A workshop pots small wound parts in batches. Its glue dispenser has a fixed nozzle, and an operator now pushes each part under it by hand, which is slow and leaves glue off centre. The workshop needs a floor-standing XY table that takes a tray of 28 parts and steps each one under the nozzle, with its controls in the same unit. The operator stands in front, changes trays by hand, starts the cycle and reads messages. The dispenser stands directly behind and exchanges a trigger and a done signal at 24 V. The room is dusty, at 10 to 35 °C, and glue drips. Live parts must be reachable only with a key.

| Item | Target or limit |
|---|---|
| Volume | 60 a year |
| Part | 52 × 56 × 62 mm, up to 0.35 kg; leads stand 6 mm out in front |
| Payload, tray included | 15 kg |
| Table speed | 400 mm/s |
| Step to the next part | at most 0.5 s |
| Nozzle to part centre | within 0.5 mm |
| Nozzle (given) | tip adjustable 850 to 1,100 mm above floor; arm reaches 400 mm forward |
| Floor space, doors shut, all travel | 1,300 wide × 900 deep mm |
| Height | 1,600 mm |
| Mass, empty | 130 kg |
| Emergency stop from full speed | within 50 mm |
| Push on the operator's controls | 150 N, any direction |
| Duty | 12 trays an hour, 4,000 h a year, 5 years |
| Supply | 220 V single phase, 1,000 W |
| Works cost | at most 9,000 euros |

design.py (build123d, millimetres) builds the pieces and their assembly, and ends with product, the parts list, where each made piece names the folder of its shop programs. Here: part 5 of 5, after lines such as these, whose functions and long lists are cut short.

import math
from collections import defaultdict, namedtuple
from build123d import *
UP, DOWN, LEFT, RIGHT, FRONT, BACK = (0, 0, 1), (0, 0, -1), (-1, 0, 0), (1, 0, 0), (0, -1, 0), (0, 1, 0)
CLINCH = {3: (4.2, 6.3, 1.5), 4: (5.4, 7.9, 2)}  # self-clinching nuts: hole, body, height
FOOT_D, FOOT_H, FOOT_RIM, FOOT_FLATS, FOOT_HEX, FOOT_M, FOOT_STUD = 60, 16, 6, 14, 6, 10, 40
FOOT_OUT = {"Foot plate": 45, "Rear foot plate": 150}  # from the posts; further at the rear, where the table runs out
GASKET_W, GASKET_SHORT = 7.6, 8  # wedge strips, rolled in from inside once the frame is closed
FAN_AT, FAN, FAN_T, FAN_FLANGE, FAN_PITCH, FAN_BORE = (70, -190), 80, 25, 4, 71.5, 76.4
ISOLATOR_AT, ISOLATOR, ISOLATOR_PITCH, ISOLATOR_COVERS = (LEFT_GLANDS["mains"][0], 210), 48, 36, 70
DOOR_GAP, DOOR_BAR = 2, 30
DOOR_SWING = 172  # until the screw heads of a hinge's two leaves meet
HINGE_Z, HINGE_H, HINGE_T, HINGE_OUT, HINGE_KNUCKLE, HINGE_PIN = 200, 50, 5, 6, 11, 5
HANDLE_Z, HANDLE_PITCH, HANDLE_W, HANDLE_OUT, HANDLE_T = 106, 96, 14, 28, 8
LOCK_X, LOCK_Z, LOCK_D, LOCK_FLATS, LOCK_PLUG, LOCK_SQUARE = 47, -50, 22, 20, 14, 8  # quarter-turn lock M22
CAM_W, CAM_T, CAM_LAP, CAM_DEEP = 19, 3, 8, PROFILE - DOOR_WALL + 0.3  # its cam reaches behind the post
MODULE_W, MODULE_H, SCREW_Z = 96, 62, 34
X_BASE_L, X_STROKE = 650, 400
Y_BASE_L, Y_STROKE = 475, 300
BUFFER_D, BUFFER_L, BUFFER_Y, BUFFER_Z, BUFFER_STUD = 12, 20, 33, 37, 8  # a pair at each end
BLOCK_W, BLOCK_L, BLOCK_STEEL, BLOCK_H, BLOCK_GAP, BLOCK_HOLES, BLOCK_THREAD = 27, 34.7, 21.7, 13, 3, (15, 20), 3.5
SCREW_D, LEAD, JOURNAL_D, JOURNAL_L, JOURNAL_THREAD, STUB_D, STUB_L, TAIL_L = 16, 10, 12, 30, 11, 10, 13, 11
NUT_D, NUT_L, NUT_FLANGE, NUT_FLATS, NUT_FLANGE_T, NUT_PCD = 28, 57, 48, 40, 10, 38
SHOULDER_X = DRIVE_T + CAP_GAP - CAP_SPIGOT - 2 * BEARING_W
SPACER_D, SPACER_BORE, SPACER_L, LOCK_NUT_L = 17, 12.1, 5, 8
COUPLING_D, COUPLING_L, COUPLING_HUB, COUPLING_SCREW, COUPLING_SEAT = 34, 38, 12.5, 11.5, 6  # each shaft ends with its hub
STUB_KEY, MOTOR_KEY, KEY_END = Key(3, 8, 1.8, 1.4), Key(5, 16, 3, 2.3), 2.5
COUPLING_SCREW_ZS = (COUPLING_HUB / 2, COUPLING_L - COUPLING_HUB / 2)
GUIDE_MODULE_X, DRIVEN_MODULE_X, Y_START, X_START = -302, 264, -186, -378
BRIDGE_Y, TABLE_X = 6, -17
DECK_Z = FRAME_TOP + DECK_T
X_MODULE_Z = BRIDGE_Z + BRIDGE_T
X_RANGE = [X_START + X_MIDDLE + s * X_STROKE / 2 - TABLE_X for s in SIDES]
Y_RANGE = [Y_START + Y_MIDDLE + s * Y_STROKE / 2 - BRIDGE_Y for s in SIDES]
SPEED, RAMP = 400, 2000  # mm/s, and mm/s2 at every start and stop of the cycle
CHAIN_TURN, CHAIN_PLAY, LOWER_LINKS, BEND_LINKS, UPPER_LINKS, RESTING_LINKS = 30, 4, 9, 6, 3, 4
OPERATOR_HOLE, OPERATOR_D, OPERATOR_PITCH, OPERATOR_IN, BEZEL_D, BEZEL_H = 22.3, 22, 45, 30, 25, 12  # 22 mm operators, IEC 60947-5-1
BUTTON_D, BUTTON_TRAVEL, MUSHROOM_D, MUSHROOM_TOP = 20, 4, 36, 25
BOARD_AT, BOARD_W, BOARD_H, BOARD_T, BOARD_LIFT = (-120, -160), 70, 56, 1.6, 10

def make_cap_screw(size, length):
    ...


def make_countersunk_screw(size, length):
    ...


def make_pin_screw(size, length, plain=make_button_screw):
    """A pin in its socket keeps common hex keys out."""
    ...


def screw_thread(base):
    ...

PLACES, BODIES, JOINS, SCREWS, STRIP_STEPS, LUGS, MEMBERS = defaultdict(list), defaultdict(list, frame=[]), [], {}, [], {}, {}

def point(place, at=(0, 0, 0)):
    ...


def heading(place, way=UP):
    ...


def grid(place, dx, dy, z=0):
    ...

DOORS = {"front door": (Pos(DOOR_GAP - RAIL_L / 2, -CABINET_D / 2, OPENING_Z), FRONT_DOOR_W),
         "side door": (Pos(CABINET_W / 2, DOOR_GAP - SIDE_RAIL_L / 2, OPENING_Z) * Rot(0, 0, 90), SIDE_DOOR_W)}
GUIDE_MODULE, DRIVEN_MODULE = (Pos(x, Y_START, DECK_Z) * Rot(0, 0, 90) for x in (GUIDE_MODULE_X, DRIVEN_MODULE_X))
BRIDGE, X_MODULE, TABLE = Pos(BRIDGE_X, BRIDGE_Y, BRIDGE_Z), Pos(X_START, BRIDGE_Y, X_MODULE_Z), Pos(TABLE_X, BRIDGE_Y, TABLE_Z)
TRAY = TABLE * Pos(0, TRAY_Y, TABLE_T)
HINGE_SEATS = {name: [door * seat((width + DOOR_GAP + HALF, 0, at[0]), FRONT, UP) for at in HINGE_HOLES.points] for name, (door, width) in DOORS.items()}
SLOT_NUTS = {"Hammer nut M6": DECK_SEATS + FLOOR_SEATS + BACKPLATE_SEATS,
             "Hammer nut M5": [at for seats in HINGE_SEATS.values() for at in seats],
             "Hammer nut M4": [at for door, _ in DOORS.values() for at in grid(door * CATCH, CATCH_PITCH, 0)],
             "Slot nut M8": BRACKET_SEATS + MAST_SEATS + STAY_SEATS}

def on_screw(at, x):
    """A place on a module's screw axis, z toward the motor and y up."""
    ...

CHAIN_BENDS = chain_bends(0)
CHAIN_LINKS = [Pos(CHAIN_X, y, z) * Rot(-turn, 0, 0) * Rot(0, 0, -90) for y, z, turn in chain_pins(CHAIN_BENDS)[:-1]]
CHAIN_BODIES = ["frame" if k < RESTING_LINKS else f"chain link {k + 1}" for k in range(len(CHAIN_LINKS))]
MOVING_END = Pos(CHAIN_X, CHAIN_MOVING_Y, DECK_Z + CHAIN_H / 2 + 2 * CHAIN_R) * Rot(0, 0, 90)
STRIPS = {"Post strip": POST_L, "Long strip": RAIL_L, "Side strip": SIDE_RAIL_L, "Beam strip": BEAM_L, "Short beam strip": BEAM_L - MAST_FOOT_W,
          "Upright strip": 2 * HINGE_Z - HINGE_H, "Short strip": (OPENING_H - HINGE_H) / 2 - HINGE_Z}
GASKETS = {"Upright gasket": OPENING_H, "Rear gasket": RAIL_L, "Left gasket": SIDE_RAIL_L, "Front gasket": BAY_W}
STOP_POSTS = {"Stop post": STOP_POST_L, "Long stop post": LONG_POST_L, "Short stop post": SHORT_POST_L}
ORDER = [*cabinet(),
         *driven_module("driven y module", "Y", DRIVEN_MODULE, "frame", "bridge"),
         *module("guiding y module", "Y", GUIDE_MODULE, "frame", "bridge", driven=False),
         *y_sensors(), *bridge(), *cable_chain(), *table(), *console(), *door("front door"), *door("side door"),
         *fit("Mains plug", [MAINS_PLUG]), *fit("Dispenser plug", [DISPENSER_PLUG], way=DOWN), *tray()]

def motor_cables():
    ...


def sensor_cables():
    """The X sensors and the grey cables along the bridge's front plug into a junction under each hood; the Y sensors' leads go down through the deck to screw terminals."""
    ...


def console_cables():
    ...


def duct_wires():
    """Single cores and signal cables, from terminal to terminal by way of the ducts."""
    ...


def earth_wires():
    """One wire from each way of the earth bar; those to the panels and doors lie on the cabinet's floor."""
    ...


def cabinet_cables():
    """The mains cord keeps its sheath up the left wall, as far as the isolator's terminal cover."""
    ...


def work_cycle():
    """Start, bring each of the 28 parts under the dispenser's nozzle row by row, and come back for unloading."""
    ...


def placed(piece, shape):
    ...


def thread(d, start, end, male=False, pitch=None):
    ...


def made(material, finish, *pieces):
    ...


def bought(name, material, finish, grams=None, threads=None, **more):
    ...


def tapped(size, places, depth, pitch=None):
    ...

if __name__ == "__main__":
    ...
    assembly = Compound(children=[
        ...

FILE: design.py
        *placed("Cap screw M8x45", make_cap_screw(8, 45)),  # Cap screw M8x45
        *placed("Cap screw M8x55", make_cap_screw(8, 55)),  # Cap screw M8x55
        *placed("Countersunk screw M4x16", make_countersunk_screw(4, 16)),  # Countersunk screw M4x16
        *placed("Countersunk screw M3x8", make_countersunk_screw(3, 8)),  # Countersunk screw M3x8
        *placed("Countersunk screw M5x16", make_countersunk_screw(5, 16)),  # Countersunk screw M5x16
        *placed("Countersunk screw M5x20", make_countersunk_screw(5, 20)),  # Countersunk screw M5x20
        *placed("Pin screw M4x16", make_pin_screw(4, 16)),  # Pin screw M4x16
        *placed("Pin screw M4x25", make_pin_screw(4, 25)),  # Pin screw M4x25
        *placed("Pin screw M5x14", make_pin_screw(5, 14)),  # Pin screw M5x14
        *placed("Pin screw M5x16", make_pin_screw(5, 16)),  # Pin screw M5x16
        *placed("Pin screw M6x12", make_pin_screw(6, 12)),  # Pin screw M6x12
        *placed("Pin screw M6x25", make_pin_screw(6, 25)),  # Pin screw M6x25
        *placed("Pin screw M8x45", make_pin_screw(8, 45, make_cap_screw)),  # Pin screw M8x45
    ])

    origin = Location()
    servo = "AC servo motor 220 V 400 W, 1.27 N m, 3000 rpm, flange 60, encoder 2500 lines"
    guide = "profile rail and carriage miniature 12, standard, cut to length, 2.84 kN"
    ball_screw = "ball screw and nut 16 x 10, cut to length, 10.8 kN"
    angular = "angular contact ball bearing 7001, 12 x 28 x 8, matched back to back"
    chain = "cable drag chain 15 x 20, radius 40, with end links"
    hinge = "die-cast profile hinge 50 x 63"
    catch = "magnetic door catch for slot profile, M4 ears, with strike, 4 kg"
    foot = "bolt-down machine foot M10 x 40, base 60 with floor lug and anti-slip pad, 500 kg"
    lock = "quarter-turn cabinet lock M22, long housing, triangular key, with cam and nut"
    fan = "axial fan 80 x 80 x 25, 24 V 2.4 W, 64 m3/h"
    fan_filter = "filter for an 80 mm fan: frame, mat and snap-on cover"
    isolator = "rotary main switch 400 V 16 A, 2-pole, red on yellow, padlockable, with terminal covers"
    screen = "touch screen panel 180 x 126, 6.6 inch, 24 V 8 W"
    workpiece = "customer's workpiece to be potted"
    operators = {"Start": ("metal push button switch 22 mm, bezel 25, momentary, 1 NO, 24 V 3 A, green", "green plastic"),
                 "Reset": ("metal push button switch 22 mm, bezel 25, momentary, 1 NO, 24 V 3 A, blue", "blue plastic"),
                 "Stop": ("metal push button switch 22 mm, bezel 25, momentary, 1 NC, 24 V 3 A", "red plastic"),
                 "Emergency": ("emergency stop button 22 mm, mushroom head, twist release, 2 NC", "#b02030 plastic")}

    product = {
        "name": "Servo XY table for glue dispensing",
        "yearly": 60,
        "pieces": {
            **made("aluminium 6063-T6", "anodised aluminium", "Post", "Front rail", "Rear rail", "Side rail", "Outrigger rail", "Upright", "Outrigger beam",
                   "Hinge stile", "Lock stile", "Front door rail", "Side door rail", "X base", "Y base", "X cover", "Y cover"),
            **made("aluminium 6061-T6", "anodised aluminium", "Deck", "Idle block", "Drive block", "Bearing cap", "Motor housing", "Carriage", "Bridge plate",
                   "X flag", "Y flag", "Sensor block", "Table plate", "Corner stop", "Tray guide", "Nest plate", "Tray side", "Tray end"),
            **made("aluminium 6061-T6", "aluminium", "Corner key", "Hinge backing", "Collar"),
            **made("aluminium 6063-T6", "aluminium", "Coupling guard"),
            **made("stainless steel 304", "stainless steel", "Left hood", "Right hood", "Y hood"),
            **made("steel DC01", "#8d97a3 paint", "Front panel", "Rear panel", "Left panel", "Front door panel", "Side door panel"),
            **made("steel DC01", "#d5d7df paint", "Console shell", "Console side", "Console reset side", "Console back"),
            **made("mild steel S235", "#d5d7df paint", "Post foot", "Console post", "Console floor"),
            **made("mild steel S235", "zinc steel", "Chain bracket", *FOOT_OUT),
            **made("galvanised steel DX51D", "zinc steel", "Floor panel", "Backplate"),
            **made("steel C45", "blackened steel", "Bearing spacer"),
            **made("FR4", "green plastic", "Interface board"),
            **SCREWS,
            **{f"Nut M{d}": {"bought": f"ISO4032 M{d}"} for d in (3, 4, 5)},
            "Thin nut M10": {"bought": "ISO4035 M10"},
            "Set screw": {"bought": "ISO4026 M4x6"},
            "Earth stud": bought("weld stud M5 x 12, ISO 13918 PT, steel 4.8, copper plated", "mild steel S235", "copper plated steel", 1.62, [thread(5, (0, 0, 2), (0, 0, 12), True)]),
            "Washer M8": {"bought": "ISO7089 M8"},
            "Lock washer": bought("toothed lock washer DIN 6798 M5", "spring steel", "zinc steel"),
            **{f"Clinch nut M{d}": {"bought": f"CLINCH M{d}"} for d in CLINCH},
            "Dowel pin": {"bought": "ISO2338 5x16"},
            "Tray pin": {"bought": "ISO2338 5x12"},
            "Locating pin": bought("hardened locating pin, round taper head 8, shank 5 m6", "tool steel", "ground steel"),
            "Diamond pin": bought("hardened locating pin, diamond taper head 8, shank 5 m6", "tool steel", "ground steel"),
            "Locating bush": bought("hardened press-fit bush DIN 179 A 8 x 10", "tool steel", "ground steel"),
            **{f"Hammer nut M{d}": bought(f"hammer nut for profile 40, slot 8, M{d}, steel, serrated, with retaining leaf", "mild steel", "zinc steel", 4.6, [thread(d, (0, 0, 2.2), (0, 0, -5))]) for d in (4, 5, 6)},
            "Slot nut M8": bought("T-slot nut for profile, slot 8, M8, slide-in, steel, with retaining leaf", "mild steel", "zinc steel", 12, [thread(8, (0, 0, 1.2), (0, 0, -6.4))]),
            **{post: bought(f"male-female hexagon standoff M4 x {length:g} + 8, 7 across flats, steel", "mild steel", "zinc steel", length / 3,
                            [thread(4, (0, 0, 0), (0, 0, -8), True), thread(4, (0, 0, length), (0, 0, length - 10))]) for post, length in STOP_POSTS.items()},
            "Board standoff": bought("brass board standoff M3 x 10, stud 6", "brass", "brass", 2,
                                     [thread(3, (0, 0, 0), (0, 0, -6), True), thread(3, (0, 0, BOARD_LIFT), (0, 0, BOARD_LIFT - 7.5))]),
            "Corner bracket": bought("die-cast corner bracket 40 x 40 for slot profile", "aluminium", "aluminium", 55),
            **{strip: bought(f"slot cover strip 8, {length:g} long", "PVC", "#b4aebb plastic", flexible=True) for strip, length in STRIPS.items()},
            **{gasket: bought(f"panel wedge strip for slot 8, {length - GASKET_SHORT:g} long", "rubber EPDM", "grey rubber") for gasket, length in GASKETS.items()},
            "End cap": bought("end cap for profile 40 x 40", "PA6", "black plastic"),
            "Foot stud": bought(foot, "zinc steel", "zinc steel", 35, [thread(FOOT_M, (0, 0, 0), (0, 0, FOOT_STUD), True)]),
            "Foot base": bought(foot, "PA6", "black plastic", 30),
            "Foot spacer": bought("steel spacer sleeve 8.4 x 18 x 30", "mild steel", "zinc steel"),
            "Hinge frame leaf": bought(hinge, "zinc", "chrome", 65),
            "Hinge door leaf": bought(hinge, "zinc", "chrome", 42),
            "Door handle": bought("bow handle, holes 96 apart, M4", "aluminium", "aluminium", 32, tapped(4, grid(origin, HANDLE_PITCH, 0), 10)),
            "Magnetic catch": bought(catch, "ferrite magnet in ABS", "white plastic", 15),
            "Catch strike": bought(catch, "mild steel", "zinc steel", 4.2),
            "Door lock": bought(lock, "zinc", "chrome", 55, [thread(LOCK_D, (0, 0, 0), (0, 0, 0.3 - CAM_DEEP), True, 1.5)]),
            "Lock insert": bought(lock, "zinc", "chrome", 35, tapped(6, [Pos(0, 0, 0.3 - CAM_DEEP - CAM_T)], 15)),
            "Lock cam": bought(lock, "mild steel", "zinc steel", 28),
            "Door lock nut": bought("lock nut M22x1.5, 27 across flats", "mild steel", "zinc steel", 10, tapped(LOCK_D, [origin], 5, 1.5)),
            "X guide rail": bought(guide, "bearing steel", "ground steel", 355),
            "Y guide rail": bought(guide, "bearing steel", "ground steel", 290),
            "Guide block": bought(guide, "bearing steel", "ground steel", 34, tapped(3, grid(origin, *BLOCK_HOLES, BLOCK_H), -BLOCK_THREAD)),
            **{f"{axis} ball screw": bought(ball_screw, "bearing steel", "bright steel", grams, [thread(SCREW_D, (0, 0, 0), (0, 0, -screw_thread(base)), True, LEAD),
                                            thread(JOURNAL_D, (0, 0, JOURNAL_L - JOURNAL_THREAD), (0, 0, JOURNAL_L), True, 1)])
               for axis, base, grams in (("X", X_BASE_L, 1000), ("Y", Y_BASE_L, 725))},
            "Ball nut": bought(ball_screw, "bearing steel", "grey steel", 241, [thread(SCREW_D, (0, 0, NUT_FLANGE_T), (0, 0, NUT_FLANGE_T - NUT_L), False, LEAD)]),
            "Fixed bearing outer ring": bought(angular, "bearing steel", "ground steel", 16),
            "Fixed bearing inner ring": bought(angular, "bearing steel", "ground steel", 7),
            "Floating bearing outer ring": {"bought": "BEARING 6000"},
            "Floating bearing inner ring": {"bought": "BEARING 6000"},
            "Circlip": bought("shaft circlip DIN 471 10 x 1, groove 9.6 x 1.1", "spring steel", "blackened spring steel", 0.43, flexible=True),
            "Lock nut": bought("self-locking bearing nut M12x1, 19 across flats", "mild steel", "blackened steel", 12, tapped(JOURNAL_D, [origin], LOCK_NUT_L, 1)),
            **{piece: bought(f"parallel key DIN 6885 A {key.size} x {key.size} x {key.length}", "steel C45", "bright steel") for piece, key in (("Stub key", STUB_KEY), ("Motor key", MOTOR_KEY))},
            "Coupling": bought("clamping double disc coupling 34 x 38, keyed bores 10 and 14, 6 N m, offset 0.18", "aluminium", "aluminium", 70,
                               [thread(4, (COUPLING_SCREW, -0.75, z), (COUPLING_SCREW, -12, z)) for z in COUPLING_SCREW_ZS]),
            "Motor flange": bought(servo, "aluminium", "aluminium", 110),
            "Motor stator": bought(servo, "electrical steel", "black paint", 720),
            "Motor end shield": bought(servo, "aluminium", "aluminium", 120),
            "Motor encoder": bought(servo, "PA6", "black plastic", 70),
            "Motor rotor": bought(servo, "steel", "bright steel", 300),
            "Motor plug": bought("keyed servo cable plug with latch, 250 V 10 A", "PA6", "black plastic", 3),
            "Buffer": bought("polyurethane buffer 12 x 20 with M4 stud", "rubber", "black rubber", 4, [thread(4, (0, 0, 0), (0, 0, -BUFFER_STUD), True)]),
            **{piece: bought(chain, "PA6", "black plastic") for piece in ("Chain link", "Chain fixed end", "Chain moving end")},
            "Cable clamp": bought("strain relief clamp for three cables", "PA6", "black plastic"),
            "Slot sensor": bought("slotted photo sensor 24 V, slot 5, NPN, light on, holes 19 apart", "PBT", "black plastic", 3),
            "Cable clip": bought("self-adhesive cable clip for 5 to 6", "PA6", "black plastic"),
            "Cord clip": bought("self-adhesive cable clip for 7 to 8", "PA6", "black plastic"),
            "Sensor junction": bought("sensor junction block, four keyed sockets, 24 V 2 A", "PA6", "black plastic", 7),
            "Sensor plug": bought("keyed sensor cable plug with latch, 24 V 2 A", "PA6", "black plastic", 1),
            "Cable entry": bought("half of a split cable gland frame B10 with strain relief, for five cables of 5 to 6", "PA6", "black plastic", 40),
            "Dispenser plug": bought("keyed circular plug M12, 4 poles, 24 V 4 A", "PVC", "black plastic", 15),
            "Deck grommet": bought("rubber sleeve grommet for an 8 mm hole, bore 3, 16 long", "rubber", "black rubber"),
            "Post grommet": bought("rubber sleeve grommet for a 30 mm hole, bore 24, 7 long", "rubber", "black rubber"),
            "Cable gland": bought("nylon cable gland M16x1.5 with strain relief, for cables of 4 to 8", "PA6", "black plastic", 7, [thread(16, (0, 0, 0), (0, 0, -8), True, 1.5)]),
            "Gland nut": bought("gland lock nut M16x1.5, 22 across flats", "PA6", "black plastic", 1.3, tapped(16, [origin], 5, 1.5)),
            "Mains plug": bought("earthed mains plug 250 V 10 A", "PVC", "black plastic", 45),
            "Fan frame": bought(fan, "PBT", "black plastic", 44),
            "Fan rotor": bought(fan, "PBT", "dark grey plastic", 30),
            "Filter frame": bought(fan_filter, "ABS", "black plastic"),
            "Filter mat": bought(fan_filter, "polyester fleece", "grey plastic", 1),
            "Filter cover": bought(fan_filter, "ABS", "black plastic"),
            "Isolator plate": bought(isolator, "ABS", "yellow plastic", 10),
            "Isolator knob": bought(isolator, "PA6", "red plastic", 8),
            "Isolator switch": bought(isolator, "PA6", "black plastic", 60, tapped(4, grid(origin, ISOLATOR_PITCH, ISOLATOR_PITCH), 12)),
            "DIN rail": bought("top-hat rail EN 60715 35 x 7.5, 420 long", "mild steel", "zinc steel", 150),
            "Wire duct": bought("slotted wiring duct 40 x 40", "PVC", "grey plastic"),
            "Duct lid": bought("lid for wiring duct 40", "PVC", "grey plastic", flexible=True),
            "Circuit breaker": bought("circuit breaker 2-pole C10, 230 V 10 A", "PA6", "white plastic", 220),
            "Mains filter": bought("mains filter 250 V 10 A for DIN rail", "PA6", "grey plastic", 260),
            "Contactor": bought("contactor 230 V 12 A, coil 24 V DC, with mirror contact", "PA6", "dark grey plastic", 420),
            "Power supply": bought("DIN rail power supply 230 V to 24 V 100 W, 4.2 A", "PC", "light grey plastic", 420),
            "Safety relay": bought("two-channel safety relay 24 V, monitored manual reset, feedback loop, 2 instant and 2 delayed contacts", "PA6", "yellow plastic", 260),
            "PLC": bought("PLC controller 24 V 8 W, 16 inputs, 16 outputs, two pulse axes", "ABS", "light grey plastic", 550),
            "Terminal row": bought("row of 12 DIN terminal blocks, 2.5 mm2, 24 A", "PA6", "grey plastic", 110),
            "Fuse row": bought("row of 4 DIN fuse terminals with fuses 2 A", "PA6", "black plastic", 80),
            "Servo driver": bought("AC servo driver 220 V 400 W, 2.8 A, 8.4 A peak, with safe torque off and separate control supply", "PC on an aluminium heat sink", "dark grey plastic", 1100),
            "Earth terminal": bought("crimp ring terminal M5, bare, 1.5-2.5 mm2", "copper, tinned", "tin", 0.76),
            "Earth bar": bought("brass earth terminal bar, 12 ways, 63 A", "brass", "brass", 70),
            "Touch screen": bought(screen, "ABS", "#3c3848 plastic", 560),
            "Screen glass": bought(screen, "glass", "#a5e6f5 plastic", 30),
            "Screen clamp": bought("panel clamp M4 for the screen", "mild steel", "zinc steel", 4, tapped(4, [Pos(0, 0, -3)], 6)),
            **{f"{name} barrel": bought(unit, "zinc", "chrome", 40, [thread(OPERATOR_D, (0, 0, 0), (0, 0, -12), True, 1.5)]) for name, (unit, _) in operators.items()},
            **{f"{name} button": bought(unit, "PC", colour) for name, (unit, colour) in operators.items()},
            **{f"{name} contacts": bought(unit, "PA6", "grey plastic", 25) for name, (unit, _) in operators.items()},
            "Buzzer lamp": bought("signal lamp with buzzer 22 mm, LED, 24 V, red", "PC", "#8c1420 plastic", 20, [thread(OPERATOR_D, (0, 0, 0), (0, 0, -36), True, 1.5)]),
            "Operator nut": bought("fixing nut M22x1.5", "PA6", "grey plastic", 2, tapped(OPERATOR_D, [origin], 5, 1.5)),
            "Workpiece case": bought(workpiece, "PBT", "#7c7880 plastic", 250, prop=True),
            "Workpiece bobbin": bought(workpiece, "PA6", "#f6eeee plastic", prop=True),
            "Workpiece winding": bought(workpiece, "copper", "copper", prop=True),
            "Workpiece dark bobbin": bought(workpiece, "PA6", "#5c545e plastic", prop=True),
            "Workpiece red lead": bought(workpiece, "PVC", "#7c2c44 plastic", prop=True),
            "Workpiece black lead": bought(workpiece, "PVC", "#282438 plastic", prop=True),
        },
        "bodies": dict(BODIES),
        "joins": JOINS,
        "joints": [
            {"name": "y", "type": "slide", "on": "frame", "moves": "bridge", "at": [DRIVEN_MODULE_X, BRIDGE_Y, DECK_Z + SCREW_Z], "axis": BACK, "range": Y_RANGE},
            {"name": "x", "type": "slide", "on": "bridge", "moves": "table", "at": [TABLE_X, BRIDGE_Y, X_MODULE_Z + SCREW_Z], "axis": RIGHT, "range": X_RANGE},
            {"name": "y screw", "type": "hinge", "on": "frame", "moves": "y screw", "at": point(on_screw(DRIVEN_MODULE, Y_BASE_L + SHOULDER_X)), "axis": BACK},
            {"name": "x screw", "type": "hinge", "on": "bridge", "moves": "x screw", "at": point(on_screw(X_MODULE, X_BASE_L + SHOULDER_X)), "axis": RIGHT},
            *[{"name": name, "type": "hinge", "on": "frame", "moves": name, "at": point(at, (width + DOOR_GAP / 2, -HINGE_OUT, HINGE_Z)), "axis": UP, "range": [0, DOOR_SWING],
               "holds_by": [f"Magnetic catch-{k + 1}", f"Catch strike-{k + 1}"], "after": {f"{name} lock": 90}} for k, (name, (at, width)) in enumerate(DOORS.items())],
            *[{"name": f"{name} lock", "type": "hinge", "on": name, "moves": f"{name} lock", "at": point(at, (0, 0, -CAM_DEEP / 2)), "axis": heading(at), "range": [0, 90],
               "holds_by": [f"Door lock-{k + 1}", f"Lock insert-{k + 1}"]} for k, (name, at) in enumerate(zip(DOORS, PLACES["Door lock"]))],
            # Start, stop and reset spring back and the mushroom latches, each by its own undrawn inside
            *[{"name": f"{name.lower()} button", "type": "slide", "on": "frame", "moves": f"{name.lower()} button", "at": point(PLACES[f"{name} button"][0], (0, 0, BEZEL_H)),
               "axis": heading(PLACES[f"{name} button"][0], DOWN), "range": [0, BUTTON_TRAVEL], "holds_by": [f"{name} barrel-1", f"{name} button-1"]} for name in operators],
            {"name": "isolator", "type": "hinge", "on": "frame", "moves": "isolator", "at": point(PLACES["Isolator knob"][0]), "axis": RIGHT, "range": [0, 90],
             "holds_by": ["Isolator switch-1", "Isolator knob-1"]},
            {"name": "fan", "type": "hinge", "on": "frame", "moves": "fan", "at": point(PLACES["Fan rotor"][0], (0, 0, FAN_T - 3)), "axis": RIGHT},
            *[{"name": CHAIN_BODIES[k], "type": "hinge", "on": CHAIN_BODIES[k - 1], "moves": CHAIN_BODIES[k], "at": point(CHAIN_LINKS[k]), "axis": RIGHT,
               "range": [CHAIN_BENDS[k] - CHAIN_TURN, CHAIN_BENDS[k] + (CHAIN_PLAY if k > RESTING_LINKS else 0)], "limp": True} for k in range(RESTING_LINKS, len(CHAIN_LINKS))],
        ],
        "loops": [{"between": [CHAIN_BODIES[-1], "bridge"], "at": point(MOVING_END), "axis": RIGHT}],
        "stops": [{"joint": "y", "at": Y_RANGE[1], "between": ["Carriage-1", "Buffer-1"]}, {"joint": "y", "at": Y_RANGE[0], "between": ["Carriage-1", "Buffer-3"]},
                  {"joint": "x", "at": X_RANGE[1], "between": ["Carriage-3", "Buffer-5"]}, {"joint": "x", "at": X_RANGE[0], "between": ["Carriage-3", "Buffer-7"]},
                  *[{"joint": name, "at": DOOR_SWING, "between": [f"Pin screw M5x14-{4 * k + 1}", f"Pin screw M5x16-{4 * k + 4}"]} for k, name in enumerate(DOORS)]],
        "couples": [{"follows": f"{axis} screw", "drive": axis, "ratio": -360 / LEAD, "between": [f"{axis.upper()} ball screw-1", f"Ball nut-{k}"], "unit": True} for axis, k in (("y", 1), ("x", 2))],
        # 1.27 N m rated and 3.8 N m peak on a lead of 10 at 90%; 2400 rpm
        "drives": [{"joint": axis, "by": [f"Motor stator-{k}", f"Motor rotor-{k}"], "rated": 715, "peak": 2140, "speed": SPEED, "brake": False} for axis, k in (("y", 1), ("x", 2))],
        "tools": [{"on": "Table plate-1", "at": point(TRAY), "payload_kg": 15}],  # the tray and up to 11 kg of parts
        # 220 V, 7 A: plug, gland, isolator, breaker C10, filter; from there to the 24 V supply and the drivers' control supplies,
        # and through two contactors in series to the drivers' power stages. Both doors need a key.
        # Earth: the cord's green core under its own nut on the backplate's stud, and from there to the earth bar. The bar feeds filter and supply, both drivers
        # and by them the motors, the deck, floor, walls and doors, and by the terminal row 0 V and the console. Serrated hammer nuts bond the frame to the backplate.
        # 24 V, 4.2 A: supply, fuse row, terminal row; from there to the PLC, safety relay, sensors, screen and fan.
        # The four fused branches are drawn as one wire, and a cable's cores end together on one device
        # Y motor, 2.8 A and 8.4 A peak, and its encoder: left driver, two plugged cables through the split entry. No brake.
        # X motor and its encoder: right driver, two plugged cables through the split entry and the chain. No brake.
        # Drivers: a grey cable each takes pulse, direction and servo on from the PLC, and brings ready, alarm and in position back.
        # The PLC ramps at 2 m/s2, starts only with both drivers ready, fires a shot only with both in position, and stops both axes on an alarm.
        # Home and limit sensors: PLC inputs by the terminal row; Y's through the deck, X's by the junctions and the grey cable in the chain.
        # The limits also open the drivers' own overtravel inputs, which stop an axis from full speed in 7 of the 12 mm to its buffers.
        # Emergency stop, two channels: the buttons' cable down the post to the safety relay. At once it cuts the interface board's 24 V and has the drivers
        # brake at 4 m/s2; 0.15 s later it opens both safe torque off inputs of each driver and drops both contactors.
        # Reset: its own blue button, by the same cable, in series with both contactors' mirror contacts. It starts nothing; Start must be pressed anew.
        # Start, stop and buzzer lamp: the same cable, passed on to the PLC. Screen: its own cable from the PLC, 24 V and serial line.
        # Dispenser: trigger and done through the interface board's two relays, fed by the safety relay; out by the lower left gland to an M12 plug.
        "cables": [*motor_cables(), *sensor_cables(), *console_cables(), *cabinet_cables(), *duct_wires(), *earth_wires()],
        "order": ORDER,
        "show": work_cycle(),
        "carries": [{"on": ["Nest plate-1"], "newtons": 110}],
        "spec": {"grams": 100000, "volts": 220, "watts": 1000},  # the mass is an estimate
    }
